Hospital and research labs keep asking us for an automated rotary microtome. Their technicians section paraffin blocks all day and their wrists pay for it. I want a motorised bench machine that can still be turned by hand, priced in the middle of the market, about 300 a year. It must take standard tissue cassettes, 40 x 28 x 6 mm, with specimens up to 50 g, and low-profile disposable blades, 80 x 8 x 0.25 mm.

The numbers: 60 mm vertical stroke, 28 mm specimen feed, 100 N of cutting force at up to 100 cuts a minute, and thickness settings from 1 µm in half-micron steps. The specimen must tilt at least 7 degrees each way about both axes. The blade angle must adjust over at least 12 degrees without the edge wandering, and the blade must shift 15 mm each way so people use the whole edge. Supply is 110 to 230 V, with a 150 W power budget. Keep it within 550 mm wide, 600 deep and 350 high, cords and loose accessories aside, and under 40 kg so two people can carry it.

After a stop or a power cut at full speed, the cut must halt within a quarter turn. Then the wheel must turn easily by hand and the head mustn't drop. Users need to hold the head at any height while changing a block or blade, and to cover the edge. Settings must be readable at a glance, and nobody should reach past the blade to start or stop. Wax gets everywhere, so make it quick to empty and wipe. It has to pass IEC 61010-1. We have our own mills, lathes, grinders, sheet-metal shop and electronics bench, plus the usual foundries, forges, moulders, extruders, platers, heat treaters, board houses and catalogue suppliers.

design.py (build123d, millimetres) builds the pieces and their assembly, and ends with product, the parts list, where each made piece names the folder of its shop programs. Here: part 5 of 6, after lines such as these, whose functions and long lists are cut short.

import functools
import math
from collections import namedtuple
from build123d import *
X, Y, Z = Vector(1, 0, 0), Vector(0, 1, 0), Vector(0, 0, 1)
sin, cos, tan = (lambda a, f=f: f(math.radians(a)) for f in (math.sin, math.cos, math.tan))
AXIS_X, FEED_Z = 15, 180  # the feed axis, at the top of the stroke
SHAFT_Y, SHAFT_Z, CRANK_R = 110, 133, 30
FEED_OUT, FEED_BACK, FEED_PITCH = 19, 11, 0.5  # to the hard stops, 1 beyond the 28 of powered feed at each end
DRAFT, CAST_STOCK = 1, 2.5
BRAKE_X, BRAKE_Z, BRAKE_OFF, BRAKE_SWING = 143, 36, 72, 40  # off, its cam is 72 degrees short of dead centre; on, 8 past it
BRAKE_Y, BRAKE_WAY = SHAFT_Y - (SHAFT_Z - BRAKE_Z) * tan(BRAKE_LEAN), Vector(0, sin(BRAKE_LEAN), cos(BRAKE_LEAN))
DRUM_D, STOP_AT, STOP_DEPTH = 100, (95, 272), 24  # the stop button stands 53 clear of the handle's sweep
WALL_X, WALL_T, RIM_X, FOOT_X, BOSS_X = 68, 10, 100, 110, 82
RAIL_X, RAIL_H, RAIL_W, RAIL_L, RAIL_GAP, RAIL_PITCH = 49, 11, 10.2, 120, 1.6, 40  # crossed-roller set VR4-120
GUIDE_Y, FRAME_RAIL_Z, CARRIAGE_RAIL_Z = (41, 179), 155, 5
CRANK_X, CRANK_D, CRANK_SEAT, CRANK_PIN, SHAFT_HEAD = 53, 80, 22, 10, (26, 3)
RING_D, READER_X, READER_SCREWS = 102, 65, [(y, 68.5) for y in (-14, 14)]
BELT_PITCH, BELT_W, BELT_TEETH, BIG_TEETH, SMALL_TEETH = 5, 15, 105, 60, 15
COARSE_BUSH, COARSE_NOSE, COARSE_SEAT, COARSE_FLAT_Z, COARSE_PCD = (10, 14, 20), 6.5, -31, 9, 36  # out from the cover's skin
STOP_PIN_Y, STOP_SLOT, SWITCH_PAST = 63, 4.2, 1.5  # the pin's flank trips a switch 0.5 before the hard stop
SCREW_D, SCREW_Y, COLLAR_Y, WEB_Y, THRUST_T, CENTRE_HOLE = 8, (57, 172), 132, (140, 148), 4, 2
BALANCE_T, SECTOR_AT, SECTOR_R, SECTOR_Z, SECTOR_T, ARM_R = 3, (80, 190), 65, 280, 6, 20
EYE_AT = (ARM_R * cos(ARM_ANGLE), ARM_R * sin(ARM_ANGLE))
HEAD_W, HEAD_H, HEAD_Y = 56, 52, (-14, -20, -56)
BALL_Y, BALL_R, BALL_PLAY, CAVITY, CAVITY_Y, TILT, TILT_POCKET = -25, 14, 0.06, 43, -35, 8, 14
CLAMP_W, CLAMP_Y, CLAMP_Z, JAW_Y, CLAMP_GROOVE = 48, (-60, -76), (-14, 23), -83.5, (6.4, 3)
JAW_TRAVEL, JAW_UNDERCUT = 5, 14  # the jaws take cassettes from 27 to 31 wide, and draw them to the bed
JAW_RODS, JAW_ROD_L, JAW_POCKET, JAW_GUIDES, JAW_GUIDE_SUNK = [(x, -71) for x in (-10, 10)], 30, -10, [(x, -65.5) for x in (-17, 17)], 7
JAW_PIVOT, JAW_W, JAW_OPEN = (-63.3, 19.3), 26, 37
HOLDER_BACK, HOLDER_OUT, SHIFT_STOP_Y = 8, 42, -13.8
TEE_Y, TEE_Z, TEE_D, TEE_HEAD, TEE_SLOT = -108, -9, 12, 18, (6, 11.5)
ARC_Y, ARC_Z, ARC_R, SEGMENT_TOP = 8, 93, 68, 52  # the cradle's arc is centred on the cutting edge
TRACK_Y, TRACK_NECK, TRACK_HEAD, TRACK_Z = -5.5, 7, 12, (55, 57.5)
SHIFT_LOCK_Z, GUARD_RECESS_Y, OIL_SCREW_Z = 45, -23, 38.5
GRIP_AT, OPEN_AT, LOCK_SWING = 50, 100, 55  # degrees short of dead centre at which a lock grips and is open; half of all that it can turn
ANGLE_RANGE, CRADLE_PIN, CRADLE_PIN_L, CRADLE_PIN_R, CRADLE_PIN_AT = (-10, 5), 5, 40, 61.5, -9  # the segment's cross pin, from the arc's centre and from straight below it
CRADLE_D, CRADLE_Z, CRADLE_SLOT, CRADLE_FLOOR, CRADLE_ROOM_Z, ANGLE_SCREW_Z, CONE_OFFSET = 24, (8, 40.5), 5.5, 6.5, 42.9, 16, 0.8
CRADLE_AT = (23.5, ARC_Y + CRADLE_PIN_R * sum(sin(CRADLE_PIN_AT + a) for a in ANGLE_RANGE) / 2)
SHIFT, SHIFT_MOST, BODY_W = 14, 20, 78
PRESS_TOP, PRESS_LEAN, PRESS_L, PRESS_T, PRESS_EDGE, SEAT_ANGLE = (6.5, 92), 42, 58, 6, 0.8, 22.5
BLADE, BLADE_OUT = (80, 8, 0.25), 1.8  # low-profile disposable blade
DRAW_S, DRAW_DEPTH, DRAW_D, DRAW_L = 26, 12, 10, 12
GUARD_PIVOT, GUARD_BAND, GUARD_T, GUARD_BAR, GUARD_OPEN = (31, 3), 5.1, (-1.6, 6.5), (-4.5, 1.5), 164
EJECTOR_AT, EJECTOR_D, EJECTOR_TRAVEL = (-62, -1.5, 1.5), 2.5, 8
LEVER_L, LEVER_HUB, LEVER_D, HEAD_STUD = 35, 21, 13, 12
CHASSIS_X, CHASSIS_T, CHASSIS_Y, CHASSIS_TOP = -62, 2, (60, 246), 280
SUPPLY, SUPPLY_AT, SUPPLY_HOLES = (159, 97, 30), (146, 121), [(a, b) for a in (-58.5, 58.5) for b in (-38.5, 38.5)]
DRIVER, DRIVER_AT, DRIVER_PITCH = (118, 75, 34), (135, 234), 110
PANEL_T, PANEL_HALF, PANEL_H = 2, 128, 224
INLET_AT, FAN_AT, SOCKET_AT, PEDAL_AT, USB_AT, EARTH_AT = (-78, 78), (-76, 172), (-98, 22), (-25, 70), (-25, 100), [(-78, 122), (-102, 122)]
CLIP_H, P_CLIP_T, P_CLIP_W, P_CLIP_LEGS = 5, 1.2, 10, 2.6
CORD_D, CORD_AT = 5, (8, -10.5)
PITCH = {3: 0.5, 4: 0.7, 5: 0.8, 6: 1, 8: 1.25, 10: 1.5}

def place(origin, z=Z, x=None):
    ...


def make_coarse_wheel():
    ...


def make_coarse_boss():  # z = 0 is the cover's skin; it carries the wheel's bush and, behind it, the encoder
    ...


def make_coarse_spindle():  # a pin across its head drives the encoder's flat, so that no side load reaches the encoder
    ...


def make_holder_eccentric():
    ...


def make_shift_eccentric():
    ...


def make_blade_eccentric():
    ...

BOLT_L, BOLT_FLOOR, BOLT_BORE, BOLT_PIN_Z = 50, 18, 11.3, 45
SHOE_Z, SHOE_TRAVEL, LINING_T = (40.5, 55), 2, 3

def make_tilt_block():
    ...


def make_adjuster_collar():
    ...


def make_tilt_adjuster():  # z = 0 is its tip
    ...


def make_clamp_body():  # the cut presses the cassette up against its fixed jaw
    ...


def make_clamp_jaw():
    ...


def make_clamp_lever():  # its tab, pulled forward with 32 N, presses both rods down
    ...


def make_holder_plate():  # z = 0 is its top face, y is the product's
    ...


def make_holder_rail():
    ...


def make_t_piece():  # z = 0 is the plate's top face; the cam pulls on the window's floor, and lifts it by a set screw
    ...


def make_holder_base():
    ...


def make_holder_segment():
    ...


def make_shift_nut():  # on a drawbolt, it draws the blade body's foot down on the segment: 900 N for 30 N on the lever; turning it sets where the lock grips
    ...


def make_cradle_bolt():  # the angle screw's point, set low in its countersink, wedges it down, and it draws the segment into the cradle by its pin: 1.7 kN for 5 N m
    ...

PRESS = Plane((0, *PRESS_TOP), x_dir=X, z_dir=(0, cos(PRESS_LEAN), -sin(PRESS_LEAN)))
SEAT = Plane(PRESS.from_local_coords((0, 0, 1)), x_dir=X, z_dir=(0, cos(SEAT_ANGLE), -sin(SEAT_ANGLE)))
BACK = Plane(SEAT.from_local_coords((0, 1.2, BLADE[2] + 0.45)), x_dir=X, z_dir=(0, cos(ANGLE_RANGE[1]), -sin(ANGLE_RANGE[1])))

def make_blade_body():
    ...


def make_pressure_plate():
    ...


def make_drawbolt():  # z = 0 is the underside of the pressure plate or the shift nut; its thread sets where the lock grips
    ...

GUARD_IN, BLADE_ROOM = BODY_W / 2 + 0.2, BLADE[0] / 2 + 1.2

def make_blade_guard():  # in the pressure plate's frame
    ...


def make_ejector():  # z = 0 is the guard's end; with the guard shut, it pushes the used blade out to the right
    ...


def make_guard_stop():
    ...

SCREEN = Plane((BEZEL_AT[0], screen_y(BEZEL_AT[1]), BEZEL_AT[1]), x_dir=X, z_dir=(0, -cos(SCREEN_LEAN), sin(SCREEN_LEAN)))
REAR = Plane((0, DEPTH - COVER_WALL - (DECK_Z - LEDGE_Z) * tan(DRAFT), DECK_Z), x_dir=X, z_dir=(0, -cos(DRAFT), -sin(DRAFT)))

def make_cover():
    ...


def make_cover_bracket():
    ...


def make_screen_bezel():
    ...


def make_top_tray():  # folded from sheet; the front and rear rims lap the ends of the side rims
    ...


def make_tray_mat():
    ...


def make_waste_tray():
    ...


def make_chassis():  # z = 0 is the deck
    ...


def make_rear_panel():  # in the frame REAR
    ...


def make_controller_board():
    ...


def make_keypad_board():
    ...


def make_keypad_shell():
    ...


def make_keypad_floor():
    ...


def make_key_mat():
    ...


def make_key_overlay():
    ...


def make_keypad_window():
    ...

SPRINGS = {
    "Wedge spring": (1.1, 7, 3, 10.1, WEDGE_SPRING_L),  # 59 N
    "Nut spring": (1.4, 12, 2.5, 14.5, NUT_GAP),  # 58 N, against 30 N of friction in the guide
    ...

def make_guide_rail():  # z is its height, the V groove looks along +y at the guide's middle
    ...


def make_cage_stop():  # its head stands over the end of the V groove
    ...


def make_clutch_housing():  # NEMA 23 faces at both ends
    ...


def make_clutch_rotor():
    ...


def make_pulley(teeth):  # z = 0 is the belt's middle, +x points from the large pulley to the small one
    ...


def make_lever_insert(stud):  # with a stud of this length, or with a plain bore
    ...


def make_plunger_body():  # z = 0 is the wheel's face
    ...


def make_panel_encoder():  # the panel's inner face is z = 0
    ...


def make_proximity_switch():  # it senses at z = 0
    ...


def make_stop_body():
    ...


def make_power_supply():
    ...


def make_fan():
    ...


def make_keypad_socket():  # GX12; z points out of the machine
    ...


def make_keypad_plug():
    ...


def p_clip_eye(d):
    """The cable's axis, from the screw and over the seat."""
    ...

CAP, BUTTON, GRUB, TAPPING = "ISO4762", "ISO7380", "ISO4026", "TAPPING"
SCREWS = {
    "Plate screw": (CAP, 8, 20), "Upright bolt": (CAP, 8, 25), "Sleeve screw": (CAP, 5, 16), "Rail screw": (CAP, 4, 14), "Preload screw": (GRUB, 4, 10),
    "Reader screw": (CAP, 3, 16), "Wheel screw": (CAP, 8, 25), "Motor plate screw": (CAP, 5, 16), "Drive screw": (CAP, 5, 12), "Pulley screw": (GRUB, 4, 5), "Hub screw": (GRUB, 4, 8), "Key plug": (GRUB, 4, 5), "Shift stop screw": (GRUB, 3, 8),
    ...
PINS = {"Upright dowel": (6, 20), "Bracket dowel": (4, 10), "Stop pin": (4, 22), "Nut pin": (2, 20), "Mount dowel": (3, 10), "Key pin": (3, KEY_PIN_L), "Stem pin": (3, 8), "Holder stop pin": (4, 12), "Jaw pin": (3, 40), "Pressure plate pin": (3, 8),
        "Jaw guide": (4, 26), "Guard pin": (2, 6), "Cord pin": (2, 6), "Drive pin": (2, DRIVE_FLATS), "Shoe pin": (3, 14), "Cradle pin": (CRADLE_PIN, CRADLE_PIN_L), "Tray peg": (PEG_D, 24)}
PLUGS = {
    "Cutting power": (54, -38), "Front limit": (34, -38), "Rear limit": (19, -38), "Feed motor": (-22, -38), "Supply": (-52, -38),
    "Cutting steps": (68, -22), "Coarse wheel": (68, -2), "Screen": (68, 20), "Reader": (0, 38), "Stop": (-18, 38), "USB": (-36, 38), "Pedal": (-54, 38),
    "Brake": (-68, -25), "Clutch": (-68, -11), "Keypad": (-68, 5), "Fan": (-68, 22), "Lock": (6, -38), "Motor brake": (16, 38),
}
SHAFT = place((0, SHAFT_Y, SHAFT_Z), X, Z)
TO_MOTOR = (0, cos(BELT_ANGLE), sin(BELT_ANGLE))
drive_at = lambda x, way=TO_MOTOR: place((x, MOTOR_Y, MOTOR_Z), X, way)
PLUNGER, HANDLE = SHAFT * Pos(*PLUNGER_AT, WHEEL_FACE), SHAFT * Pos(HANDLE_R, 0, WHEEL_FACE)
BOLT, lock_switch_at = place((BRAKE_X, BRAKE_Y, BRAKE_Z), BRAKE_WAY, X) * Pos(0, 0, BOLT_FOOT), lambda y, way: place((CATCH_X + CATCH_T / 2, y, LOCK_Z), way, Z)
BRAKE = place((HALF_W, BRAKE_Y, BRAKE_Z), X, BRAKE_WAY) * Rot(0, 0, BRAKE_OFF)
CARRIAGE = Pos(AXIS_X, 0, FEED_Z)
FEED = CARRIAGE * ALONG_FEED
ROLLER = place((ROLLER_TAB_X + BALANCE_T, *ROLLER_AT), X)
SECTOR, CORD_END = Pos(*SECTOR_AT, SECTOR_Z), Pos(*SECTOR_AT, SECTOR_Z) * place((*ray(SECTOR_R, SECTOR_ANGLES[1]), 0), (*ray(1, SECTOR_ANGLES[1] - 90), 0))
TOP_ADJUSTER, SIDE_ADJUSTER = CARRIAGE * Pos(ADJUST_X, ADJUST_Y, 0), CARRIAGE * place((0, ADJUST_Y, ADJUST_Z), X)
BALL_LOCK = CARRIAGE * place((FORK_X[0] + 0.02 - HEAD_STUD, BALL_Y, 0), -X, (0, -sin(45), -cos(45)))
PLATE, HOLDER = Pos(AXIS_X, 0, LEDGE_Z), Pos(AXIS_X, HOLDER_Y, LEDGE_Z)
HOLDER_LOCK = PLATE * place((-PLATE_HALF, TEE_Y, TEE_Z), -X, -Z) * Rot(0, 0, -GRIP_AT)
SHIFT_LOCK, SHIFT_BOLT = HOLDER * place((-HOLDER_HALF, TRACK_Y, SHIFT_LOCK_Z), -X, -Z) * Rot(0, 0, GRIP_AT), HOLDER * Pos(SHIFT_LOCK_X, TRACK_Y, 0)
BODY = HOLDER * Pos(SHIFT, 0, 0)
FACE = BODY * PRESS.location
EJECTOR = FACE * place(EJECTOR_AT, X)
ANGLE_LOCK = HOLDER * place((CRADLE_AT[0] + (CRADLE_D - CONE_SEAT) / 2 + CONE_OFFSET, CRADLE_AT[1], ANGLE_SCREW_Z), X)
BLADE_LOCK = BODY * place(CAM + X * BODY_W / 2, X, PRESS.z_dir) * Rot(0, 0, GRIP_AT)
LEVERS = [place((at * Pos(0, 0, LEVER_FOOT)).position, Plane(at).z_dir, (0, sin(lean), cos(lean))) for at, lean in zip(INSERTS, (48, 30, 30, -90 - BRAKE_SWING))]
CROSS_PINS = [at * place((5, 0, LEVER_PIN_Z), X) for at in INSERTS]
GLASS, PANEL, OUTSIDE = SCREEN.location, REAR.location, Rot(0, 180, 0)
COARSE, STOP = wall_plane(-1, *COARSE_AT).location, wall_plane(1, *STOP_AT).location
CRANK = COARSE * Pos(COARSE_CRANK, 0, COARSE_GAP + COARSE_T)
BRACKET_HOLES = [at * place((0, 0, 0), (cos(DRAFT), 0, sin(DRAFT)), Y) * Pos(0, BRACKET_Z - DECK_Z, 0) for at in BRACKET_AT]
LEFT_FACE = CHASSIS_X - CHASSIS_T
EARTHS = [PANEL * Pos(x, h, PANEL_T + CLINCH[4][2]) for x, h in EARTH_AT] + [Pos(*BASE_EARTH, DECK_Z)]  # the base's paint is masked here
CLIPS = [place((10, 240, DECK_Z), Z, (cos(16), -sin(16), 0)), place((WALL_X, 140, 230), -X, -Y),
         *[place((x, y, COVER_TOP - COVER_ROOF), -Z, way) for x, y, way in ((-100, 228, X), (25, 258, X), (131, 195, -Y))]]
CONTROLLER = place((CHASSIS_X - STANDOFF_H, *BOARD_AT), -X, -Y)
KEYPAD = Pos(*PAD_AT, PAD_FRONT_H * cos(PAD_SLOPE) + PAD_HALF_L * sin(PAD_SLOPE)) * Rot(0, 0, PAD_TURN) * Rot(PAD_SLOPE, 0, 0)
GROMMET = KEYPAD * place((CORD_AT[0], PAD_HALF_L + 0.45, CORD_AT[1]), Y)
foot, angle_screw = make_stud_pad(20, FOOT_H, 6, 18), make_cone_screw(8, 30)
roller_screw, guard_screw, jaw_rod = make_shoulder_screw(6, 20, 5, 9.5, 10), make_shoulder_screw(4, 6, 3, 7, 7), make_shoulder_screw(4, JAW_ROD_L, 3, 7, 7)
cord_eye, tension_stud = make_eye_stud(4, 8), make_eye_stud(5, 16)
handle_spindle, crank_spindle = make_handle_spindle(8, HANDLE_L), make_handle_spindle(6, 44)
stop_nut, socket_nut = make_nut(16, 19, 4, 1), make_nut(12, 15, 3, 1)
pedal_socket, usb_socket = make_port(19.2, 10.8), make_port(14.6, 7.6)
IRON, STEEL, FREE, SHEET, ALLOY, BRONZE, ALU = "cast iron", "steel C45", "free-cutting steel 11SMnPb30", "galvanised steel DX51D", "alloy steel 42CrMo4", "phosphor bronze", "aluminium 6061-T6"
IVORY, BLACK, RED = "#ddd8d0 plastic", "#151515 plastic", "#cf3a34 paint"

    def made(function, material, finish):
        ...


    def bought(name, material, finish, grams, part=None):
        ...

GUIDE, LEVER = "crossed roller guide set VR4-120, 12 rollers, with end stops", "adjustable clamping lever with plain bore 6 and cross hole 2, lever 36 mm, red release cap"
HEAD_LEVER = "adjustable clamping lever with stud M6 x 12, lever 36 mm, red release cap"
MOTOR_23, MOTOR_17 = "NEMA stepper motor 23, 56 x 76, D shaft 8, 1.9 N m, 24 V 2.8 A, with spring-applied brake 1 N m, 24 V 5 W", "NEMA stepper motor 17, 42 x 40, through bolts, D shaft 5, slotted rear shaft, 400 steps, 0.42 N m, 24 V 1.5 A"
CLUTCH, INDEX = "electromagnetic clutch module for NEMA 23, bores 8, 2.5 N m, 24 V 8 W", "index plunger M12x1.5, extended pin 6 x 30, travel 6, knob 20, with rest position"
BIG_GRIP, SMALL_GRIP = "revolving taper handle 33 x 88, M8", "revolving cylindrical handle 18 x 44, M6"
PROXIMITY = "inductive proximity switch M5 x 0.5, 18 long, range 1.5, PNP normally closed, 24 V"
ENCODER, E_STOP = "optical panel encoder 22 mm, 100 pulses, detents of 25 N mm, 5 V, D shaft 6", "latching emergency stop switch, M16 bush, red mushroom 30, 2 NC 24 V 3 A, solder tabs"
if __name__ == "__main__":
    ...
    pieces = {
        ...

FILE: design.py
        "Tilt block": made(make_tilt_block, "stainless steel 303", "stainless steel"),
        "Blue collar": made(make_adjuster_collar, ALU, "#1446a0 paint"),
        "Side collar": made(make_adjuster_collar, ALU, "aluminium"),
        "Tilt adjuster": made(make_tilt_adjuster, FREE, "blackened steel"),
        "Clamp body": made(make_clamp_body, ALU, "aluminium"),
        "Clamp jaw": made(make_clamp_jaw, ALU, "aluminium"),
        "Clamp lever": made(make_clamp_lever, ALU, "aluminium"),
        "Holder plate": made(make_holder_plate, STEEL, "blackened steel"),
        "Holder rail": made(make_holder_rail, "stainless steel 303", "stainless steel"),
        "T-piece": made(make_t_piece, ALLOY, "blackened steel"),
        "Holder eccentric": made(make_holder_eccentric, ALLOY, "steel"),
        "Holder base": made(make_holder_base, ALU, "aluminium"),
        "Holder segment": made(make_holder_segment, ALU, "aluminium"),
        "Shift eccentric": made(make_shift_eccentric, ALLOY, "steel"),
        "Shift nut": made(make_shift_nut, ALLOY, "blackened steel"),
        "Cradle bolt": made(make_cradle_bolt, ALLOY, "blackened steel"),
        "Blade body": made(make_blade_body, ALLOY, "blackened steel"),
        "Blade eccentric": made(make_blade_eccentric, ALLOY, "steel"),
        "Pressure plate": made(make_pressure_plate, ALLOY, "blackened steel"),
        "Drawbolt": made(make_drawbolt, ALLOY, "blackened steel"),
        "Blade guard": made(make_blade_guard, ALU, RED),
        "Ejector": made(make_ejector, "stainless steel 303", "stainless steel"),
        "Guard stop": made(make_guard_stop, "aluminium 5052-H32", RED),
        "Chassis": made(make_chassis, SHEET, "zinc steel"),
        "Rear panel": made(make_rear_panel, "aluminium 5052-H32", "aluminium"),
        "Cover bracket": made(make_cover_bracket, SHEET, "zinc steel"),
        "Controller board": made(make_controller_board, "FR4", "green plastic"),
        "Cover": made(make_cover, "ABS V0", IVORY),
        "Screen bezel": made(make_screen_bezel, "ABS", BLACK),
        "Coarse wheel": made(make_coarse_wheel, "acetal (POM)", BLACK),
        "Coarse boss": made(make_coarse_boss, ALU, "aluminium"),
        "Coarse spindle": made(make_coarse_spindle, "stainless steel 303", "stainless steel"),
        "Top tray": made(make_top_tray, "aluminium 5052-H32", "aluminium"),
        "Tray mat": made(make_tray_mat, "rubber NBR", "#4a4450 plastic"),
        "Waste tray": made(make_waste_tray, "ABS", IVORY),
        "Keypad shell": made(make_keypad_shell, "ABS", IVORY),
        "Keypad floor": made(make_keypad_floor, SHEET, "zinc steel"),
        "Keypad board": made(make_keypad_board, "FR4", "green plastic"),
        "Key mat": made(make_key_mat, "silicone", "#8c8680 plastic"),
        "Key overlay": made(make_key_overlay, "PC", BLACK),
        "Keypad window": made(make_keypad_window, "acrylic", "#0c0c0c plastic"),
        **{name: {"folder": name.lower().replace(" ", "_"), "material": "spring steel", "finish": "steel"} for name in SPRINGS},
        **{name: {"bought": f"{kind} {'' if kind == TAPPING else 'M'}{d}x{length}"} for name, (kind, d, length) in SCREWS.items()},
        **{name: {"bought": f"ISO2338 {d}x{length}"} for name, (d, length) in PINS.items()},
        "Bearing inner ring": {"bought": "BEARING 6004"},
        "Bearing outer ring": {"bought": "BEARING 6004"},
        "Pinion bearing inner ring": {"bought": "BEARING 608"},
        "Pinion bearing outer ring": {"bought": "BEARING 608"},
        "Lock nut": {"bought": "ISO4035 M8x0.5"},
        "Tension nut": {"bought": "ISO4032 M5"},
        "Roller nut": {"bought": "ISO4032 M5"},
        "Crank nut": {"bought": "ISO4032 M6"},
        "Switch nut": {"bought": "ISO4035 M5x0.5"},
        "Motor plate washer": {"bought": "ISO7089 M5"},
        "Guard washer": {"bought": "DIN137 M4", "finish": "blackened steel"},
        "Sector clip": {"bought": "DIN6799 6"},
        "Clinch nut": {"bought": "CLINCH M4"},
        "Inlet nut": {"bought": "CLINCH M3"},
        "Board standoff": {"bought": "STANDOFF M3x10"},
        "Keypad standoff": {"bought": "STANDOFF M3x8"},
        "Tray magnet": {"bought": "MAGNET 12x2"},
        "Foot": bought("rubber foot with stud 20 x 15, M6 x 18, 17 kg", "rubber", "black rubber", 11, foot),
        "Brake lining": bought("moulded friction lining, disc 11 x 3", "bakelite", "#5a4632 plastic", 0.5),
        "Brake switch": bought(PROXIMITY, "stainless steel", "stainless steel", 3, make_proximity_switch()),
        "Lock switch": bought(PROXIMITY, "stainless steel", "stainless steel", 3, make_proximity_switch()),
        "Angle screw": bought("set screw with cone point ISO 4027 M8 x 30, 45H", "alloy steel 45H", "blackened steel", 9, angle_screw),
        "Clamping lever": bought(LEVER, "PA6-GF30", BLACK, 5),
        "Lever cap": bought(LEVER, "PA6", "#e0381e plastic", 0.3),
        "Lever insert": bought(LEVER, "steel", "blackened steel", 4.6),
        "Lever pin": bought("slotted spring pin ISO 8752 2 x 10, heavy duty, 2.82 kN", "spring steel", "blackened steel", 0.15),
        "Head lever": bought(HEAD_LEVER, "PA6-GF30", BLACK, 5),
        "Head lever cap": bought(HEAD_LEVER, "PA6", "#e0381e plastic", 0.3),
        "Head lever stud": bought(HEAD_LEVER, "stainless steel", "stainless steel", 11, make_lever_insert(HEAD_STUD)),
        "Frame rail": bought(GUIDE, "bearing steel, hardened and ground", "steel", 92, make_guide_rail()),
        "Carriage rail": bought(GUIDE, "bearing steel, hardened and ground", "steel", 92, make_guide_rail()),
        "Roller cage": bought(GUIDE, "bearing steel, hardened and ground", "steel", 7),
        "Cage stop": bought("end stop screw M3 x 5 for a VR4 guide", "steel", "steel", 1.2, make_cage_stop()),
        "Crank pin": bought("hardened dowel pin 10 m6 x 20, ISO 8734", "steel, hardened and ground", "steel", 12),
        "Circlip": {**bought("bore circlip DIN 472 42 x 1.75, groove 44.5 x 1.85", "spring steel", "blackened steel", 5.4), "flexible": True},
        "Eye circlip": {**bought("shaft circlip DIN 471 8 x 0.8, groove 7.6 x 0.9", "spring steel", "blackened steel", 0.2), "flexible": True},
        "Encoder ring": bought("magnetic encoder ring 102 x 80 x 10 with index", "stainless steel", "dark grey plastic", 150),
        "Encoder reader": bought("magnetic encoder read head, A B Z, 5 V 30 mA", "aluminium", "aluminium", 20),
        "Shaft key": bought("parallel key DIN 6885 A 6 x 6 x 36", "steel C45", "steel", 10),
        "Wheel washer": bought("thick washer DIN 6340 M8, 23 x 4", "steel", "blackened steel", 11),
        "Wheel cap": bought("hole plug 25 mm, flat head 30, panel 0.8 to 3.2", "PA6", IVORY, 2),
        "Handle spindle": bought(BIG_GRIP, "steel", "zinc steel", 45, handle_spindle),
        "Handle grip": bought(BIG_GRIP, "bakelite", BLACK, 60),
        "Plunger body": bought(INDEX, "steel", "zinc steel", 21, make_plunger_body()),
        "Plunger pin": bought(INDEX, "steel pin with a PA6 knob", BLACK, 18),
        "Large pulley": bought("timing pulley HTD 5M, 60 teeth, 15 mm belt, no flanges, bore 20, keyway", "aluminium", "aluminium", 305),
        "Small pulley": bought("timing pulley HTD 5M, 15 teeth, 15 mm belt, bore 8", "aluminium", "aluminium", 25, make_pulley(SMALL_TEETH)),
        "Belt": bought("timing belt round-tooth 5 mm, 15 wide, endless, 525 long, 105 teeth", "rubber", "black rubber", 30),
        "Clutch housing": bought(CLUTCH, "aluminium", "aluminium", 330, make_clutch_housing()),
        "Clutch rotor": bought(CLUTCH, "steel", "steel", 175, make_clutch_rotor()),
        "Cutting motor": bought(MOTOR_23, "steel", "blackened steel", 1320),
        "Cutting motor shaft": bought(MOTOR_23, "steel", "steel", 37),
        "Feed motor": bought(MOTOR_17, "steel", "blackened steel", 270),
        "Feed motor shaft": bought(MOTOR_17, "steel", "steel", 11),
        "Felt wiper": bought("felt ring 31 x 38 x 2.5", "felt", "grey plastic", 0.3),
        "Limit sensor": bought("reflective optical sensor, 5 V 15 mA", "PC", BLACK, 2),
        "Screw bush": bought("sintered bronze bush 8 x 12 x 8", "sintered bronze", "bronze", 3.4),
        "Sector bush": bought("sintered bronze bush 8 x 12 x 6", "sintered bronze", "bronze", 2.5),
        "Coarse bush": bought("sintered bronze bush 10 x 14 x 20", "sintered bronze", "bronze", 10),
        "Cord sleeve": bought("swaged stop sleeve 4 x 6 on a 1 mm wire rope, 7 x 19", "copper", "copper", 0.6),
        "Thrust bearing": bought("needle thrust bearing AXK 0821 with two washers, 8 x 21 x 4", "bearing steel", "steel", 6),
        "Coupling": bought("clamp beam coupling 19 x 22, bores 5 and 5", "aluminium", "aluminium", 14),
        "Cord eye": bought("spring anchor stud M4 x 8", "steel", "zinc steel", 1.5, cord_eye),
        "Tension stud": bought("spring anchor stud M5 x 16", "steel", "zinc steel", 4, tension_stud),
        "Roller screw": bought("shoulder screw 6 x 20, M5, ISO 7379, 12.9", "alloy steel 12.9", "blackened steel", 8.2, roller_screw),
        "Guard screw": bought("shoulder screw 4 x 6, M3, 12.9", "alloy steel 12.9", "blackened steel", 1.7, guard_screw),
        "Jaw rod": bought("shoulder screw 4 x 30, M3, A2", "stainless steel", "stainless steel", 4.1, jaw_rod),
        "Blade": bought("low-profile disposable microtome blade 80 x 8 x 0.25", "stainless steel 420, hardened and ground", "stainless steel", 1.2),
        "Power supply": bought("enclosed power supply 110-230 V to 24 V 6.5 A 150 W, with terminal cover", "aluminium", "aluminium", 480, make_power_supply()),
        "Stepper driver": bought("boxed stepper driver 24 V, 4.2 A peak", "aluminium", BLACK, 280),
        "Earth terminal": bought("ring terminal M4", "tinned copper", "zinc steel", 0.25),
        "Earth washer": bought("spring lock washer M4, DIN 127 B, 4.1 x 7.6 x 0.9", "spring steel", "zinc steel", 0.2),
        "Cable clip": bought("self-adhesive cable clip, 3 to 5 mm", "PA6", "white plastic", 0.4),
        "Motor lead clip": bought("nylon P-clip 4 mm, 10 wide, M4, black", "PA6", BLACK, 0.6),
        "Sensor lead clip": bought("nylon P-clip 5 mm, 10 wide, M4, black", "PA6", BLACK, 0.6),
        "Service plug": bought("hole plug 12 mm, flat head 15.5, panel 0.8 to 3.2", "PA6", BLACK, 0.6),
        "Mains inlet": bought("IEC C14 inlet with rocker switch and fuse T 3.15 A, 250 V", "PA6", BLACK, 28),
        "Fan": bought("fan 60 x 15, 24 V 1.5 W", "PBT-GF30", BLACK, 35, make_fan()),
        "Pedal socket": bought("D-sub 9 panel socket for the pedal, 5 V", "steel", "zinc steel", 8, pedal_socket),
        "USB socket": bought("USB A panel socket with serial bridge, 5 V", "PVC", BLACK, 9, usb_socket),
        "Keypad socket": bought("circular connector GX12 socket, 4 pins", "zinc", "chrome", 7, make_keypad_socket()),
        "Socket nut": bought("panel nut M12 x 1", "brass", "chrome", 2, socket_nut),
        "Keypad plug": bought("circular connector GX12 plug, 4 pins", "zinc", "chrome", 11, make_keypad_plug()),
        "Touch screen": bought("6.5 inch serial touch display, 800 x 480, glass 90 x 162 x 6, 5 V 3 W", "glass", "#1d5fae plastic", 240),
        "Screen gasket": bought("self-adhesive foam sealing tape 4 x 1.5", "foam", "black rubber", 0.4),
        "Coarse encoder": bought(ENCODER, "aluminium", "aluminium", 16, make_panel_encoder()),
        "Coarse encoder shaft": bought(ENCODER, "steel", "steel", 6),
        "Crank spindle": bought(SMALL_GRIP, "steel", "blackened steel", 14, crank_spindle),
        "Crank grip": bought(SMALL_GRIP, "bakelite", BLACK, 12),
        "Stop button body": bought(E_STOP, "PA6", BLACK, 10, make_stop_body()),
        "Stop button head": bought(E_STOP, "PA6", "red plastic", 6),
        "Stop button nut": bought("fixing ring M16 x 1", "PA6", "grey plastic", 1.5, stop_nut),
        "Cord grommet": bought("strain relief bush for a 5 mm cord, hole 7", "rubber", "black rubber", 0.5),
    }

    # ---- What moves as one
    def copies(*names):
        """Full names: "Base" is Base-1, ("Foot", 4) the first four, ("Foot", 3, 4) the third to the fourth."""
        return [copy for n in names for copy in ([f"{n}-1"] if isinstance(n, str) else [f"{n[0]}-{k}" for k in range(n[1] if len(n) > 2 else 1, n[-1] + 1)])]

    one = lambda name, k: (name, k, k)
    lever = lambda k: copies(one("Clamping lever", k), one("Lever cap", k), one("Lever insert", k), one("Lever pin", k))
    bodies = {
        "frame": copies("Base"),
        "main shaft": copies("Main shaft", "Crank disc", "Crank pin", "Encoder ring", ("Bearing inner ring", 2), "Inner spacer", "Shaft key", "Large pulley", "Handwheel", "Wheel washer", "Wheel screw", "Wheel cap", "Handle spindle", "Plunger body"),
        "handle": copies("Handle grip"),
        "plunger": copies("Plunger pin"),
        "motor rotor": copies("Cutting motor shaft", "Clutch rotor", ("Hub screw", 2), "Pinion shaft", "Pinion bearing inner ring", "Small pulley", "Pulley screw"),
        "link block": copies("Link block"),
        "front cage": copies("Roller cage"),
        "rear cage": copies(one("Roller cage", 2)),
        "carriage": copies("Carriage", ("Carriage rail", 2), ("Rail screw", 7, 12), "Felt wiper", "Slot shutter", ("Shutter screw", 4), "Guide pad", "Wedge", ("Wedge spring", 2), ("Wedge plate", 2), ("Wedge plate screw", 4), ("Limit sensor", 2),
                           ("Switch screw", 4), "Feed bracket", ("Feed bracket screw", 4), ("Bracket dowel", 2), "Screw bush", ("Thrust bearing", 2), "Feed motor", ("Feed motor screw", 4), "Cord eye",
                           ("Cage stop", 3, 4), ("Cage stop", 7, 8), one("Motor lead clip", 2), one("Sensor lead clip", 2), ("Clip screw", 3, 4)),
        "feed screw": copies("Feed screw", "Lock nut", "Coupling", "Feed motor shaft"),
        "feed cylinder": copies("Feed cylinder", "Stop pin", "Feed nut", "Nut spring", "Counter nut", "Nut pin", ("Nut screw", 3), "Head mount", "Mount screw", "Mount dowel", "Head housing", ("Housing screw", 4), "Blue collar", "Side collar",
                                ("Tilt spring", 2), ("Spring plug", 2), "Key plug"),
        "ball key": copies("Key pin"),
        "top adjuster": copies("Tilt adjuster"),
        "side adjuster": copies(one("Tilt adjuster", 2)),
        "ball lock": copies("Head lever stud", "Head lever", "Head lever cap"),
        "ball fork": copies("Ball fork"),
        "ball": copies("Head ball", "Stem pin", "Tilt block", "Clamp screw"),
        "clamp": copies("Clamp body", "Jaw pin", ("Jaw spring", 2)),
        "clamp lever": copies("Clamp lever"),
        "jaw": copies("Clamp jaw", ("Jaw guide", 2), ("Jaw rod", 2)),
        "sector": copies("Sector lever", ("Sector bush", 2), "Cord pin", "Cord sleeve"),
        "spring eye": copies("Spring eye", "Eye circlip"),
        "roller": copies("Cord roller"),
        "brake lever": copies("Brake eccentric") + lever(4),
        "thrust bolt": copies("Thrust bolt", "Shoe pin", "Brake spring"),
        "brake shoe": copies("Brake shoe", "Brake lining"),
        "holder lock": copies("Holder eccentric") + lever(1),
        "T-piece": copies("T-piece", "T-piece screw"),
        "holder": copies("Holder base"),
        "angle lock": copies("Angle screw"),
        "cradle bolt": copies("Cradle bolt"),
        "segment": copies("Holder segment", "Shift stop screw", "Cradle pin", one("Short keeper", 3), one("Lift spring", 3), "Oil screw"),
        "shift bolt": copies(one("Drawbolt", 2), "Shift nut"),
        "blade": copies("Blade"),
        "shift lock": copies("Shift eccentric") + lever(2),
        "blade body": copies("Blade body", one("Short keeper", 2), ("Lift spring", 2)),
        "blade lock": copies("Blade eccentric") + lever(3),
        "pressure plate": copies("Pressure plate", "Drawbolt", ("Pressure plate pin", 2), ("Guard screw", 2), ("Guard washer", 2), "Guard stop", ("Guard stop screw", 2)),
        "guard": copies("Blade guard", "Guard pin", "Ejector spring"),
        "ejector": copies("Ejector"),
        "coarse wheel": copies("Coarse wheel", "Coarse spindle", "Drive pin", "Coarse encoder shaft", "Coarse wheel screw", "Crank spindle", "Crank nut"),
        "crank grip": copies("Crank grip"),
        "stop button": copies("Stop button head"),
        "waste tray": copies("Waste tray", ("Tray magnet", 2)),
    }

    def joined(how, host, *names):
        return [[copy, f"{host}-1", how] for copy in copies(*names)]

    joins = [
        *joined("press", "Crank disc", "Main shaft", "Crank pin"), *joined("glue", "Crank disc", "Encoder ring"), *joined("press", "Main shaft", ("Bearing inner ring", 2)),
        *joined("press", "Upright", ("Upright dowel", 2)), *joined("snap", "Handwheel", "Wheel cap"), *joined("snap", "Rear panel", "Service plug"),
        *joined("press", "Base", ("Tray peg", 2)), *joined("press", "Thrust bolt", "Shoe pin"), *joined("glue", "Brake shoe", "Brake lining"), *joined("press", "Holder segment", "Cradle pin"),
        *joined("press", "Pinion shaft", "Pinion bearing inner ring"), *joined("press", "Pinion flange", "Pinion bearing outer ring"),
        *joined("press", "Coarse boss", "Coarse bush"), *joined("press", "Coarse spindle", "Drive pin"), *joined("glue", "Touch screen", "Screen gasket"),
        *joined("press", "Feed cylinder", "Stop pin", "Mount dowel"), *joined("press", "Feed nut", "Nut pin"), *joined("press", "Feed bracket", "Screw bush", ("Bracket dowel", 2)),
        *joined("clamp", "Coupling", "Feed screw", "Feed motor shaft"), *joined("press", "Sector lever", ("Sector bush", 2), "Cord pin"), *joined("press", "Clamp body", "Jaw pin"),
        *joined("press", "Head ball", "Stem pin"), *joined("press", "Clamp jaw", ("Jaw guide", 2)),
        *joined("press", "Pressure plate", ("Pressure plate pin", 2)), *joined("press", "Blade guard", "Guard pin"), *joined("press", "Holder plate", "Holder stop pin"),
        *joined("press", "Chassis", ("Board standoff", 4), ("Clinch nut", 9, 12)), *joined("press", "Rear panel", ("Clinch nut", 6), ("Inlet nut", 2)), *joined("press", "Keypad floor", ("Keypad standoff", 4)),
        *[[f"Clinch nut-{k + 6}", f"Cover bracket-{k}", "press"] for k in (1, 2)],
        *[[f"Lever pin-{k + 1}", shaft, "press"] for k, shaft in enumerate(copies("Holder eccentric", "Shift eccentric", "Blade eccentric", "Brake eccentric"))],
        *joined("glue", "Base", "Cable clip"), *joined("glue", "Upright", one("Cable clip", 2)), *joined("glue", "Cover", ("Cable clip", 3, 5)),
        *joined("rests", "Cover", "Top tray"), *joined("glue", "Top tray", "Tray mat"), *joined("glue", "Waste tray", ("Tray magnet", 2)), *joined("glue", "Keypad shell", "Key overlay", "Keypad window"),
        # Threads that turn, shake or are not drawn tight take a removable thread-locking adhesive
        *joined("glue", "Handwheel", "Handle spindle", "Plunger body"), *joined("glue", "Main shaft", "Wheel screw"), *joined("glue", "Small pulley", "Pulley screw"), *joined("glue", "Clutch rotor", "Hub screw"),
        *joined("glue", "Upright", ("Preload screw", 3), "Sector post"), *joined("glue", "Feed screw", "Lock nut"), *joined("glue", "Carriage", "Cord eye"), *joined("glue", "Crank spindle", "Crank nut"),
        *joined("glue", "Head housing", "Blue collar", "Side collar", ("Spring plug", 2), "Key plug"), *joined("glue", "Base", "Long keeper"), *joined("glue", "Coarse boss", "Coarse encoder"),
        *joined("glue", "Holder plate", "Short keeper"), *joined("glue", "Blade body", one("Short keeper", 2)), *joined("glue", "Holder segment", one("Short keeper", 3), "Shift stop screw"),
        *joined("glue", "T-piece", "T-piece screw"), *joined("glue", "Pressure plate", ("Guard screw", 2), "Drawbolt"), *joined("glue", "Shift nut", one("Drawbolt", 2)), *joined("glue", "Clamp jaw", ("Jaw rod", 2)),
    ]

    # ---- Joints
    spot = lambda frame, *p: list((frame * Pos(*p)).position) if p else list(frame.position)
    axis_of = lambda frame: list(Plane(frame).z_dir)

    def joint(name, kind, parent, child, frame, span=None, **more):
        return {"name": name, "type": kind, "on": parent, "moves": child, "at": spot(frame), "axis": axis_of(frame), **({"range": span} if span else {}), **more}

    UNGUARDED, TILT_TURNS, UNLOCK, CAGES = {"guard": GUARD_OPEN}, 1900, OPEN_AT - GRIP_AT, ("front cage", "rear cage")
    joints = [
        joint("crank", "hinge", "frame", "main shaft", SHAFT * Pos(0, 0, BOSS_X)),
        joint("motor rotor", "hinge", "frame", "motor rotor", drive_at(RIM_X)),
        joint("stroke", "slide", "frame", "carriage", Pos(RAIL_X + RAIL_H / 2, SHAFT_Y, FEED_Z), [-2 * CRANK_R, 0]),
        *[joint(cage, "slide", "frame", cage, Pos(RAIL_X + RAIL_H / 2, y, FEED_Z), [-CRANK_R, 0]) for cage, y in zip(CAGES, GUIDE_Y)],
        joint("link", "slide", "carriage", "link block", place((CRANK_X - 5, SHAFT_Y, SHAFT_Z + CRANK_R), Y), [-CRANK_R, CRANK_R]),
        joint("feed", "slide", "carriage", "feed cylinder", CARRIAGE * place((0, STOP_PIN_Y, 0), -Y), [-FEED_BACK, FEED_OUT], after=UNGUARDED),
        joint("feed screw", "hinge", "carriage", "feed screw", FEED * Pos(0, 0, WEB_Y[0])),
        joint("balancer", "hinge", "frame", "sector", Pos(*SECTOR_AT, SECTOR_Z)),
        joint("spring eye", "hinge", "sector", "spring eye", SECTOR * Pos(*EYE_AT, 0)),
        joint("roller", "hinge", "frame", "roller", ROLLER * Pos(0, 0, 10)),

        joint("handle", "hinge", "main shaft", "handle", HANDLE * Pos(0, 0, 40)),
        joint("wheel lock", "slide", "main shaft", "plunger", PLUNGER, [-6, 0], holds_by=copies("Plunger body", "Plunger pin")),
        joint("brake", "hinge", "frame", "brake lever", BRAKE, [-2 * BRAKE_SWING, 0], holds_by=copies("Brake eccentric", "Thrust bolt")),
        joint("thrust bolt", "slide", "frame", "thrust bolt", BOLT * Pos(0, 0, BOLT_FLOOR), [0, 2]),
        joint("brake shoe", "slide", "thrust bolt", "brake shoe", BOLT * Pos(0, 0, BOLT_PIN_Z), [-SHOE_TRAVEL, 0]),
        # These three screws have no stop outward and can be run right out; their ranges are those of use
        joint("ball lock", "screw", "feed cylinder", "ball lock", BALL_LOCK, [0, 60], pitch=PITCH[6], holds_by=copies("Head lever stud", "Ball fork")),
        joint("top adjuster", "screw", "feed cylinder", "top adjuster", TOP_ADJUSTER * Pos(0, 0, HEAD_H / 2), [-TILT_TURNS, TILT_TURNS], pitch=0.5, after={"ball lock": 60}),
        joint("side adjuster", "screw", "feed cylinder", "side adjuster", SIDE_ADJUSTER * Pos(0, 0, HEAD_W / 2), [-TILT_TURNS, TILT_TURNS], pitch=0.5, after={"ball lock": 60}),
        joint("ball fork", "slide", "feed cylinder", "ball fork", CARRIAGE * place((-BALL_R, BALL_Y, 0), X), [-0.4, 0]),
        joint("head tilt", "hinge", "feed cylinder", "ball key", CARRIAGE * place((0, BALL_Y, 0), X), [-TILT, TILT]),
        joint("head swivel", "hinge", "ball key", "ball", CARRIAGE * Pos(0, BALL_Y, 0), [-TILT, TILT]),
        joint("clamp turn", "hinge", "ball", "clamp", CARRIAGE * place((0, CLAMP_Y[0], 0), -Y), holds_by=copies("Clamp screw", "Clamp body"), after=UNGUARDED),
        joint("clamp lever", "hinge", "clamp", "clamp lever", CARRIAGE * place((0, *JAW_PIVOT), X), [0, JAW_OPEN]),
        joint("jaw", "slide", "clamp", "jaw", CARRIAGE * place((0, JAW_GUIDES[0][1], CLAMP_Z[0]), -Z), [0, JAW_TRAVEL]),
        joint("holder lock", "hinge", "frame", "holder lock", HOLDER_LOCK, [-UNLOCK, 0], holds_by=copies("Holder eccentric", "T-piece")),
        joint("T-piece", "slide", "frame", "T-piece", PLATE * Pos(0, TEE_Y, TEE_Z), [0, 0.6]),
        joint("holder", "slide", "frame", "holder", HOLDER * place((0, 0, 0), -Y), [-HOLDER_BACK, HOLDER_OUT], comes_out=True, after={**UNGUARDED, "holder lock": -UNLOCK}),
        joint("angle lock", "screw", "holder", "angle lock", ANGLE_LOCK * Pos(0, 0, 12), [0, 90], pitch=PITCH[8], holds_by=copies("Angle screw", "Cradle bolt")),
        joint("cradle bolt", "slide", "holder", "cradle bolt", HOLDER * Pos(*CRADLE_AT, ANGLE_SCREW_Z), [0, 0.4]),
        joint("blade angle", "hinge", "holder", "segment", HOLDER * place((0, ARC_Y, ARC_Z), X), list(ANGLE_RANGE), holds_by=copies("Cradle bolt", "Cradle pin"), after={**UNGUARDED, "angle lock": 90}),
        joint("shift lock", "hinge", "segment", "shift lock", SHIFT_LOCK, [0, UNLOCK], holds_by=copies("Shift eccentric", one("Drawbolt", 2))),
        joint("shift bolt", "slide", "segment", "shift bolt", SHIFT_BOLT * Pos(0, 0, SHIFT_LOCK_Z), [0, 0.5]),
        joint("blade shift", "slide", "segment", "blade body", BODY * place((0, TRACK_Y, TRACK_Z[0]), X), [-SHIFT_MOST - SHIFT, SHIFT_MOST - SHIFT], comes_out=True, after={"shift lock": UNLOCK}),
        joint("blade lock", "hinge", "blade body", "blade lock", BLADE_LOCK, [0, UNLOCK], holds_by=copies("Blade eccentric", "Drawbolt")),
        joint("pressure plate", "slide", "blade body", "pressure plate", FACE * place((0, DRAW_S, PRESS_T), -Z), [0, 0.5]),  # it rocks on its heel more than it slides
        joint("blade", "slide", "blade body", "blade", BODY * SEAT.location * place((0, 2, 0), X), [0, BLADE[0]], comes_out=True, after={"blade lock": UNLOCK}),
        joint("guard", "hinge", "pressure plate", "guard", FACE * place((0, *GUARD_PIVOT), X), [0, GUARD_OPEN], holds_by=copies("Guard washer", "Blade guard")),
        joint("ejector", "slide", "guard", "ejector", EJECTOR * Pos(0, 0, 10), [0, EJECTOR_TRAVEL], after={"blade lock": UNLOCK, "blade": EJECTOR_TRAVEL - BLADE_ROOM + BLADE[0] / 2}),
        joint("coarse wheel", "hinge", "frame", "coarse wheel", COARSE, holds_by=copies("Coarse encoder", "Coarse encoder shaft")),
        joint("crank grip", "hinge", "coarse wheel", "crank grip", CRANK * Pos(0, 0, 20)),
        joint("stop button", "slide", "frame", "stop button", STOP, [-4, 0], holds_by=copies("Stop button body", "Stop button head")),
        joint("waste tray", "slide", "frame", "waste tray", place((0, -100, 30), -Y), [0, 200], loose=True),  # two magnets hold it to the base
    ]

    # ---- Order of assembly
    def put(way, travel, *names, **more):
        return {"put": [n for n in names if str(n)[0] == "@"] or copies(*names), "from": list(way), "travel": travel, **more}

    def group(name, first, *steps):
        return {"group": name, "steps": [{"put": copies(*first) if isinstance(first, list) else copies(first)}, *steps]}

    def fit_lever(k):
        return [{"put": lever(k)[:3], "from": axis_of(LEVERS[k - 1]), "travel": 15}, put(axis_of(CROSS_PINS[k - 1]), 11, one("Lever pin", k))]

    INTO, IN_PANEL, PAD_UP, OFF_WALL = PRESS.z_dir, REAR.z_dir, Plane(KEYPAD).z_dir, Plane(COARSE).z_dir
    order = [
        {"put": copies("Base")},
        put(-Z, 25, ("Foot", 4)), put(-Y, 15, ("Tray peg", 2)),
        put(X, 45, "Brake eccentric"), put(-Z, 25, "Long keeper"), *fit_lever(4),
        group("holder plate", "Holder plate", put(Z, 20, "T-piece"), put(-X, 95, "Holder eccentric", aside={"T-piece-1": [0, 0, -0.3]}), put(Z, 20, "T-piece screw"), put(-Z, 10, "Short keeper"), *fit_lever(1),
              put(Z, 10, ("Holder rail", 2), "Holder stop pin"), put(Z, 20, ("Way screw", 4))),
        put(Z, 30, "@holder plate"), put(Z, 35, ("Plate screw", 4)),
        group("crankshaft", "Crank disc", put(-X, 100, "Main shaft"), put(-X, 15, "Crank pin"), put(-X, 15, "Encoder ring")),
        group("upright", "Upright", put(-Z, 15, ("Upright dowel", 2)), put(-X, 15, ("Frame rail", 2)), put(-X, 25, ("Rail screw", 6)), put(-Z, 8, ("Cage stop", 2)), put(-X, 10, one("Cable clip", 2)),
              put(X, 45, "Bearing sleeve"), put(X, 20, ("Sleeve screw", 4)),
              put(X, 45, "Bearing inner ring", "Bearing outer ring"), put(X, 35, "Outer spacer"), put(X, 35, "Inner spacer"), put(X, 20, one("Bearing inner ring", 2), one("Bearing outer ring", 2)), put(X, 10, "Circlip"),
              put(-X, 100, "@crankshaft"), put(-X, 20, "Encoder reader"), put(-X, 20, ("Reader screw", 2)), put(Z, 8, "Shaft key"), put(X, 50, "Large pulley")),
        put(Z, 30, "@upright"), put(-Z, 60, ("Upright bolt", 4)),
        group("nuts", "Feed nut", put(-Y, 10, "Nut pin"), put(-Y, 20, "Nut spring"), put(-Y, 15, "Counter nut"), put(Y, 65, "Feed screw")),
        group("cylinder", "Feed cylinder", put(-Y, 10, "Mount dowel"), put(Y, 60, "@nuts"), put(Y, 15, ("Nut screw", 3))),
        group("feed bracket", "Feed bracket", put(-Y, 12, "Screw bush")),
        group("carriage", "Carriage", put(X, 15, ("Carriage rail", 2)), put(X, 25, ("Rail screw", 7, 12)), put(-Z, 8, ("Cage stop", 3, 4)),
              put(Y, 180, "@cylinder"), put(Y, 45, "Thrust bearing"), put(Y, 55, "@feed bracket"), put(-X, 20, ("Bracket dowel", 2)),
              put(-X, 20, ("Feed bracket screw", 4)), put(Y, 55, one("Thrust bearing", 2)), put(Y, 50, "Lock nut"), put(Y, 40, "Coupling"), put(Y, 30, "Feed motor", "Feed motor shaft"), put(Y, 50, ("Feed motor screw", 4)),
              put(-X, 20, "Stop pin"), put(-X, 10, ("Limit sensor", 2)), put(-X, 20, ("Switch screw", 4)),
              put(-Z, 20, "Guide pad"), put(-Z, 12, "Wedge spring"), put(-Z, 12, "Wedge plate"), put(-Z, 15, ("Wedge plate screw", 2)),
              put(Z, 20, "Wedge"), put(Z, 12, one("Wedge spring", 2)), put(Z, 12, one("Wedge plate", 2)), put(Z, 15, ("Wedge plate screw", 3, 4)),
              put(-Y, 12, "Felt wiper"), put(-Y, 12, "Slot shutter"), put(-Y, 10, ("Shutter screw", 4)), put(Z, 12, "Cord eye"), put(-X, 10, one("Motor lead clip", 2), one("Sensor lead clip", 2)), put(-X, 12, ("Clip screw", 3, 4))),
        put(-X, 15, "Link block"), put(-X, 60, "@carriage"), put(Z, 125, ("Roller cage", 2)), put(Z, 8, ("Cage stop", 5, 8)), put(Y, 15, ("Preload screw", 3)),
        group("clutch", ["Clutch housing", "Clutch rotor"], put(-X, 25, "Cutting motor", "Cutting motor shaft"), put(-X, 115, ("Drive screw", 4)), put(TO_MOTOR, 40, "Hub screw")),
        group("pinion", "Pinion flange", put(X, 12, "Pinion bearing inner ring", "Pinion bearing outer ring"), put(X, 70, "Pinion shaft")),
        group("cutting drive", "Motor plate", put(-X, 40, "@pinion"), put(-X, 30, "@clutch"), put(X, 25, ("Clutch screw", 4)),
              put(TO_MOTOR, 40, one("Hub screw", 2)), put(X, 30, "Small pulley"), put(TO_MOTOR, 10, "Pulley screw")),
        put(Y, 60, "@cutting drive"), put(X, 5, ("Motor plate washer", 2)), put(X, 20, ("Motor plate screw", 2)),
        {"put": copies("Belt"), "in_place": "wound"},  # with the motor slid in, laid round the small pulley and pushed sideways onto the large one; then tensioned by the slots
        group("lock ring", "Lock ring", put(-X, 20, "Brake switch"), put(-X, 20, "Switch nut"), put(Y, 20, "Lock switch"), put(Y, 10, one("Switch nut", 2))), put(X, 40, "@lock ring"), put(-Z, 60, ("Catch screw", 2)),
        group("thrust bolt", "Thrust bolt", put(BRAKE_WAY, 35, "Brake spring"), put(BRAKE_WAY, 15, "Brake shoe"), put(-Plane(BOLT).y_dir, 16, "Shoe pin"), put(BRAKE_WAY, 5, "Brake lining")), put(BRAKE_WAY, 30, "@thrust bolt"),
        group("sector", "Sector lever", put(Z, 10, ("Sector bush", 2)), put(Z, 12, "Spring eye"), put(-Z, 5, "Eye circlip"), put(axis_of(CORD_END), 10, "Cord sleeve"), put(Z, 10, "Cord pin")),
        put(Z, 20, "Balancer plate"), put(Z, 15, ("Balancer screw", 2)), put(Z, 15, "Sector post"), put(Z, 15, "@sector"), put(-X, 12, "Sector clip"),
        put(Z, 40, "Cord roller"), put(X, 35, "Roller screw"), put(-X, 10, "Roller nut"), group("stud", "Tension stud", put(-Y, 15, "Tension nut")), put(Y, 20, "@stud"), put(-Y, 10, one("Tension nut", 2)), put(Z, 25, "Balancer spring"),
        group("chassis", "Chassis", put(X, 12, ("Board standoff", 4)), put(-X, 5, ("Clinch nut", 9, 12)), put(X, 10, "Motor lead clip", "Sensor lead clip"), put(X, 12, ("Clip screw", 2)),
              put(-X, 10, "Power supply"), put(X, 8, ("Supply screw", 4)), put(X, 10, "Stepper driver"), put(X, 10, ("Driver screw", 2)), put(-X, 10, "Controller board"),
              put(-X, 10, ("Board screw", 4))),
        put(-X, 60, "@chassis"), put(Z, 12, ("Deck screw", 3)), put(Z, 10, "Cable clip"), put(Z, 5, one("Earth terminal", 3)), put(Z, 5, one("Earth washer", 3)), put(Z, 10, one("Earth screw", 3)),
        group("rear panel", "Rear panel", put(IN_PANEL, 5, ("Clinch nut", 6), ("Inlet nut", 2)), put(IN_PANEL, 5, ("Earth terminal", 2)), put(IN_PANEL, 5, ("Earth washer", 2)), put(IN_PANEL, 10, ("Earth screw", 2)),
              put(-IN_PANEL, 40, "Mains inlet"), put(IN_PANEL, 10, "Fan", "Pedal socket", "USB socket"),
              put(-IN_PANEL, 15, ("Fan screw", 4), ("Socket screw", 6)), put(-IN_PANEL, 15, "Keypad socket"), put(IN_PANEL, 15, "Socket nut")),
        put(Y, 45, "@rear panel"),
        *[step for k, at in enumerate(BRACKET_HOLES, 1) for step in (group(f"bracket {k}", [one("Cover bracket", k)], put(-Plane(at).z_dir, 5, one("Clinch nut", k + 6))), put(Z, 15, f"@bracket {k}"))],
        put(Z, 240, ("Deck screw", 4, 10)), put(-IN_PANEL, 12, "Service plug"),
        group("coarse spindle", "Coarse spindle", put(Plane(COARSE).y_dir, 14, "Drive pin")),
        group("coarse boss", "Coarse boss", put(-OFF_WALL, 20, "Coarse encoder", "Coarse encoder shaft"), put(OFF_WALL, 35, "@coarse spindle"), put(OFF_WALL, 32, "Coarse bush")),
        group("cover", "Cover", put(SCREEN.z_dir, 15, "Touch screen"), put(SCREEN.z_dir, 5, "Screen gasket"), put(SCREEN.z_dir, 15, "Screen bezel"), put(-SCREEN.z_dir, 12, ("Bezel screw", 4)),
              put(-OFF_WALL, 25, "@coarse boss"), put(OFF_WALL, 15, ("Boss screw", 3)),
              put(axis_of(STOP), 40, "Stop button body", "Stop button head"), put(-Plane(STOP).z_dir, 35, "Stop button nut"), put(-Z, 10, ("Cable clip", 3, 5))),
        put(Z, 240, "@cover"), put(-IN_PANEL, 12, ("Cover screw", 4)), put(OFF_WALL, 12, one("Cover screw", 5)), put((cos(DRAFT), 0, sin(DRAFT)), 12, one("Cover screw", 6)),
        group("handwheel", "Handwheel", put(X, 15, "Handle spindle", "Handle grip"), put(X, 50, "Plunger body", "Plunger pin")),
        put(X, 40, "@handwheel"), put(X, 30, "Wheel washer"), put(X, 55, "Wheel screw"), put(X, 10, "Wheel cap"),
        group("coarse wheel", "Coarse wheel", put(OFF_WALL, 15, "Crank spindle", "Crank grip"), put(-OFF_WALL, 15, "Crank nut")), put(OFF_WALL, 20, "@coarse wheel"), put(Y, 40, "Coarse wheel screw"),
        put(-Y, 30, "Head mount"), put(-Y, 50, "Mount screw"), group("ball", "Head ball", put(-Y, 10, "Stem pin")), put(-Y, 12, "@ball"), put(-X, 15, "Ball fork"), put(-Y, 30, "Head housing"), put(-Y, 45, ("Housing screw", 4)), put(X, 25, "Key pin"), put(X, 10, "Key plug"), put(-Y, 25, "Tilt block"),
        put(Z, 8, "Blue collar"), put(X, 8, "Side collar"), put(Z, 25, "Tilt adjuster"), put(X, 25, one("Tilt adjuster", 2)), put(-Z, 25, "Tilt spring"), put(-X, 25, one("Tilt spring", 2)), put(-Z, 8, "Spring plug"),
        put(-X, 10, one("Spring plug", 2)), put(-X, 20, "Head lever stud", "Head lever", "Head lever cap"),
        group("jaw", "Clamp jaw", put(Z, 12, ("Jaw guide", 2))),
        group("clamp", "Clamp body", put(-Z, 25, "@jaw"), put(Z, 40, ("Jaw spring", 2)), put(Z, 48, ("Jaw rod", 2)), put(Z, 15, "Clamp lever"), put(X, 50, "Jaw pin")), put(-Y, 10, "@clamp"), put(-Y, 55, "Clamp screw"),
        group("pressure plate", "Pressure plate", put(INTO, 8, "Drawbolt"), put(INTO, 8, ("Pressure plate pin", 2)), put(INTO, 5, "Guard stop"), put(INTO, 8, ("Guard stop screw", 2))),
        group("guard", "Blade guard", put(-X, 22, "Ejector spring"), put(-X, 25, "Ejector"), put(-PRESS.y_dir, 8, "Guard pin")),
        group("blade body", "Blade body", put(-INTO, 10, ("Lift spring", 2)), put(-INTO, 20, "@pressure plate"), put(X, 65, "Blade eccentric"), put(BACK.z_dir, 8, one("Short keeper", 2)),
              put(-X, 85, "Blade"), put(-INTO, 15, "@guard"),
              *[step for k, out in ((1, -X), (2, X)) for step in (group(f"pivot {k}", [one("Guard screw", k)], put(-out, 15, one("Guard washer", k))), put(out, 16, f"@pivot {k}"))], *fit_lever(3)),
        group("segment", "Holder segment", put(-Z, 20, "Cradle bolt"), put(X, 60, "Cradle pin"),
              put(Z, 25, one("Lift spring", 3)), put(Z, 25, one("Drawbolt", 2)), put(-X, 80, "Shift eccentric", aside={"Drawbolt-2": [0, 0, -0.25]}), put(Y, 10, one("Short keeper", 3)), *fit_lever(2),
              put(Z, 12, "Shift nut"), put(-Y, 10, "Oil screw"), put(X, 95, "@blade body"), put(-Z, 30, "Shift stop screw")),
        group("holder", "Holder base", put(Z, 35, "@segment"), put(X, 40, "Angle screw")),
        put(-Y, 90, "@holder"),
        group("waste tray", "Waste tray", put(Y, 5, ("Tray magnet", 2))), put(-Y, 170, "@waste tray"),
        put(Z, 10, "Top tray"), put(Z, 10, "Tray mat"),
        group("keypad floor", "Keypad floor", put(-PAD_UP, 10, ("Keypad standoff", 4)), put(PAD_UP, 5, "Keypad board"), put(PAD_UP, 10, ("Board screw", 5, 8))),
        group("keypad", "Keypad shell", put(PAD_UP, 5, "Key overlay", "Keypad window"), put(axis_of(GROMMET), 10, "Cord grommet"), put(-PAD_UP, 30, "Key mat"), put(-PAD_UP, 30, "@keypad floor"), put(-PAD_UP, 15, ("Keypad screw", 4))),
        put(Z, 30, "@keypad"), put(-IN_PANEL, 12, "Keypad plug"),
    ]

    # ---- Electrics
    # Mains 110-230 V: inlet with switch and fuse T 3.15 A in the live core -> power supply; earth -> its own screw on the rear panel; from a second screw there to the power supply and the base.
    # 24 V 6.5 A: power supply -> controller (Supply), fuse 6.3 A. Behind it, fuses of 1 A guard the three light branches: the clutch, the 5 V 2 A converter, and the auxiliary 24 V rail.
    # Feed rail 24 V: through the first relay, whose coil runs through the stop button's first contact (Stop), and a soft start.
    # Cutting rail 24 V: through both relays in series and a soft start. The second coil runs through the button's second contact and is broken by hand brake and wheel lock too.
    # The processor reads the voltage behind each relay, and closes neither while one of them has failed to open.
    # Motor brake 24 V 0.21 A: beside the second relay's coil (Motor brake). Without current its springs put 4 N m on the main shaft through the clutch: from 100 rpm it stands in about 25 degrees.
    # Cutting motor 2.8 A: boxed driver 4.2 A (Cutting power, Cutting steps) -> motor cable.
    # Clutch 24 V 0.33 A: on the cutting rail (Clutch); 2200 uF hold it for the braking, and 0.3 s after a stop or a power cut the handwheel is free.
    # Feed motor 1.5 A: driver module on the controller, on the feed rail (Feed motor).
    # On the auxiliary rail: fan 0.06 A (Fan), the hand brake's switch (Brake) and the wheel lock's switch (Lock); the cutting motor runs only while both conduct.
    # On 5 V: shaft encoder (Reader), coarse encoder (Coarse wheel), limit sensors (Front limit, Rear limit), screen 0.6 A (Screen), keypad (Keypad), pedal (Pedal), USB bridge (USB).
    # A grey lead is one sheathed cable that holds all the cores of its plug; the steel one is the balancer's cord, 7 x 19 rope with a swaged loop at the carriage.
    # The carriage's three leads are drag-chain cable, and hang between screwed clips in loops of radius 30 that stay 20 over the deck.
    # The cover's three leads hang in service loops in the left bay, long enough to be plugged in with the cover lying on its left side next to the base.
    def cable(d, finish, start, leaves, *rest):
        """From start, heading "leaves", through points to the end, where the last entry is its heading. A point on a moving body is (body, point); a third entry is the heading there."""
        points = [p if isinstance(p[0], str) else ("frame", p) for p in (start, *rest[:-1])]
        at = [Vector(*p[1]) for p in points]
        ways = [Vector(leaves), *[(c - b).normalized() + (b - a).normalized() for a, b, c in zip(at, at[1:], at[2:])], Vector(rest[-1])]
        return {"d": d, "finish": finish, "through": [[body, list(p), held[0] if held else list(way.normalized())] for (body, _, *held), p, way in zip(points, at, ways)]}

    def lead(plug, d, *rest):
        """A lead from a plug of the controller; it first rises clear of the board's parts."""
        return cable(d, GREY, spot(CONTROLLER, *PLUGS[plug], 1.6), -X, spot(CONTROLLER, *PLUGS[plug], 14), *rest)

    def pair(wire, apart):
        """Two wires side by side, red and black."""
        return [{**wire, "finish": finish, "through": [[body, list(Vector(*p) + apart * s), way] for body, p, way in wire["through"]]} for finish, s in (("red plastic", 1.25), ("black plastic", -1.25))]

    def clipped(k, aside=0):
        """Both ends of a cable clip."""
        return [("frame", list((CLIPS[k] * Pos(x, 0, CLIP_H)).position + Y * aside), list(Plane(CLIPS[k]).x_dir)) for x in (-4, 4)]

    def looped(clips, d, aside=0):
        """Down through the fixed clip, round a half circle and up through the carriage's clip; the loop sinks by half the stroke."""
        out, over = p_clip_eye(d)
        fixed, moving = (Vector(spot(clip, out, 0, over)) + Y * aside for clip in clips)
        way = Vector(moving.X - fixed.X, moving.Y - fixed.Y) / 2
        centre = Vector(fixed.X, fixed.Y, moving.Z - P_CLIP_W / 2 - CRANK_R - 3) + way
        bend = [tuple(centre - way * cos(a) - Z * (way.length * sin(a))) for a in range(0, 181, 45)]
        return [*[("frame", list(fixed + Z * (s * P_CLIP_W / 2)), [0, 0, -1]) for s in (1, -1)], *bend[:2], *[("carriage", p) for p in bend[2:]],
                *[("carriage", list(moving + Z * (s * P_CLIP_W / 2)), [0, 0, 1]) for s in (-1, 1)]]

    GREY, TERMINAL_X, DRIVER_X, DRIVER_Z = "grey plastic", LEFT_FACE - 17, CHASSIS_X + 17, DRIVER_AT[1] - DRIVER[1] / 2 - 8
    terminal = lambda k: (TERMINAL_X, SUPPLY_AT[0] + SUPPLY[0] / 2 - 9.5, SUPPLY_AT[1] - 28.5 + 9.5 * k)
    inlet_tab = lambda x, y: spot(PANEL * Pos(*INLET_AT, 0) * OUTSIDE, x, y, -32)
    on_carriage = lambda *p: ("carriage", p)
    cord_z = CORD_D / 2 + 0.1
    cables = [
        cable(2.5, "brown plastic", inlet_tab(7, -15.5), IN_PANEL, (-91, 238, 112), (-97, 225, 98), (-91, 216, 92.5), terminal(0), X),
        cable(2.5, "blue plastic", inlet_tab(-7, -15.5), IN_PANEL, (-78, 236, 115), (-92, 228, 108), (-92, 217, 102), terminal(1), X),
        cable(2.5, "green plastic", inlet_tab(0, -11.5), IN_PANEL, (-78, 241, 136), (-78, 243, 162), (-78, 264, 171), spot(EARTHS[0], 0, -4, 0.4), (0, 0.7, 0.7)),
        cable(2.5, "green plastic", spot(EARTHS[1], 0, -4, 0.4), (0, -0.7, -0.7), (-103, 255, 160), (-104, 232, 130), (-94, 217, 112), terminal(2), X),
        cable(2.5, "green plastic", spot(EARTHS[1], -4, 0, 0.4), (-0.7, -0.7, 0), (-122, 262, 165), (-130, 264, 110), (-130, 262, 74), spot(EARTHS[2], 0, 4, 0.4), (0, -0.7, -0.7)),
        lead("Supply", 4, (-101, 206, 180), (-103, 214, 157), (-94, 216, 141), terminal(5), X),
        lead("Cutting power", 4, (-100, 84, 188), (-92, 60, 184), (-66, 50, 180), (-48, 66, 172), (DRIVER_X, 98, 166), (DRIVER_X, 114, 176), (DRIVER_X, 116, DRIVER_Z), Z),
        lead("Cutting steps", 3, (-98, 72, 206), (-88, 54, 200), (-64, 50, 192), (-46, 66, 180), (DRIVER_X, 86, 174), (DRIVER_X, 97, 180), (DRIVER_X, 98, DRIVER_Z), Z),
        lead("Screen", 3.5, (-102, 90, 246), (-110, 136, 205), (-108, 154, 105), (-106, 136, 82), (-108, 118, 105), (-114, 92, 170), (-108, 58, 212), spot(GLASS, 0, 30, -9), SCREEN.z_dir),
        lead("Coarse wheel", 3, (-106, 88, 222), (-128, 130, 190), (-132, 146, 104), (-128, 124, 80), (-114, 98, 98), spot(COARSE, -11, 0, COARSE_SEAT - 12), -Y),
        lead("Stop", 4, (-106, 168, 262), (-124, 170, 215), (-128, 176, 105), (-128, 194, 84), (-128, 212, 105), (-128, 224, 230), (-123, 228, 276), *clipped(2), *clipped(3), (112, 244, 291), *clipped(4),
             (131, 140, 282), spot(STOP, 7.5, 0, 4 - STOP_DEPTH), -Y),
        lead("Reader", 3, (-96, 150, 279), (-84, 154, 290), (-40, 165, 288), (0, 170, 268), (40, 166, 263), (56, 162, 250), *clipped(1), (61, 116, 225), (READER_X - 5, SHAFT_Y, SHAFT_Z + 75), -Z),
        lead("USB", 3, (-102, 198, 266), (-100, 236, 244), (-70, 253, 198), (-40, 248, 172), (-26, 253, 161), spot(PANEL, *USB_AT, PANEL_T + 14), -IN_PANEL),
        lead("Pedal", 3, (-98, 214, 264), (-94, 240, 236), (-68, 253, 184), (-42, 248, 148), (-26, 252, 132), spot(PANEL, *PEDAL_AT, PANEL_T + 14), -IN_PANEL),
        *pair(lead("Fan", 1.6, (-96, 228, 250), (-88, 246, 238), spot(PANEL, *FAN_AT, PANEL_T + 15), -IN_PANEL), Z),
        lead("Keypad", 3, (-103, 228, 222), (-112, 242, 150), (-104, 252, 95), spot(PANEL, *SOCKET_AT, 11), -IN_PANEL),
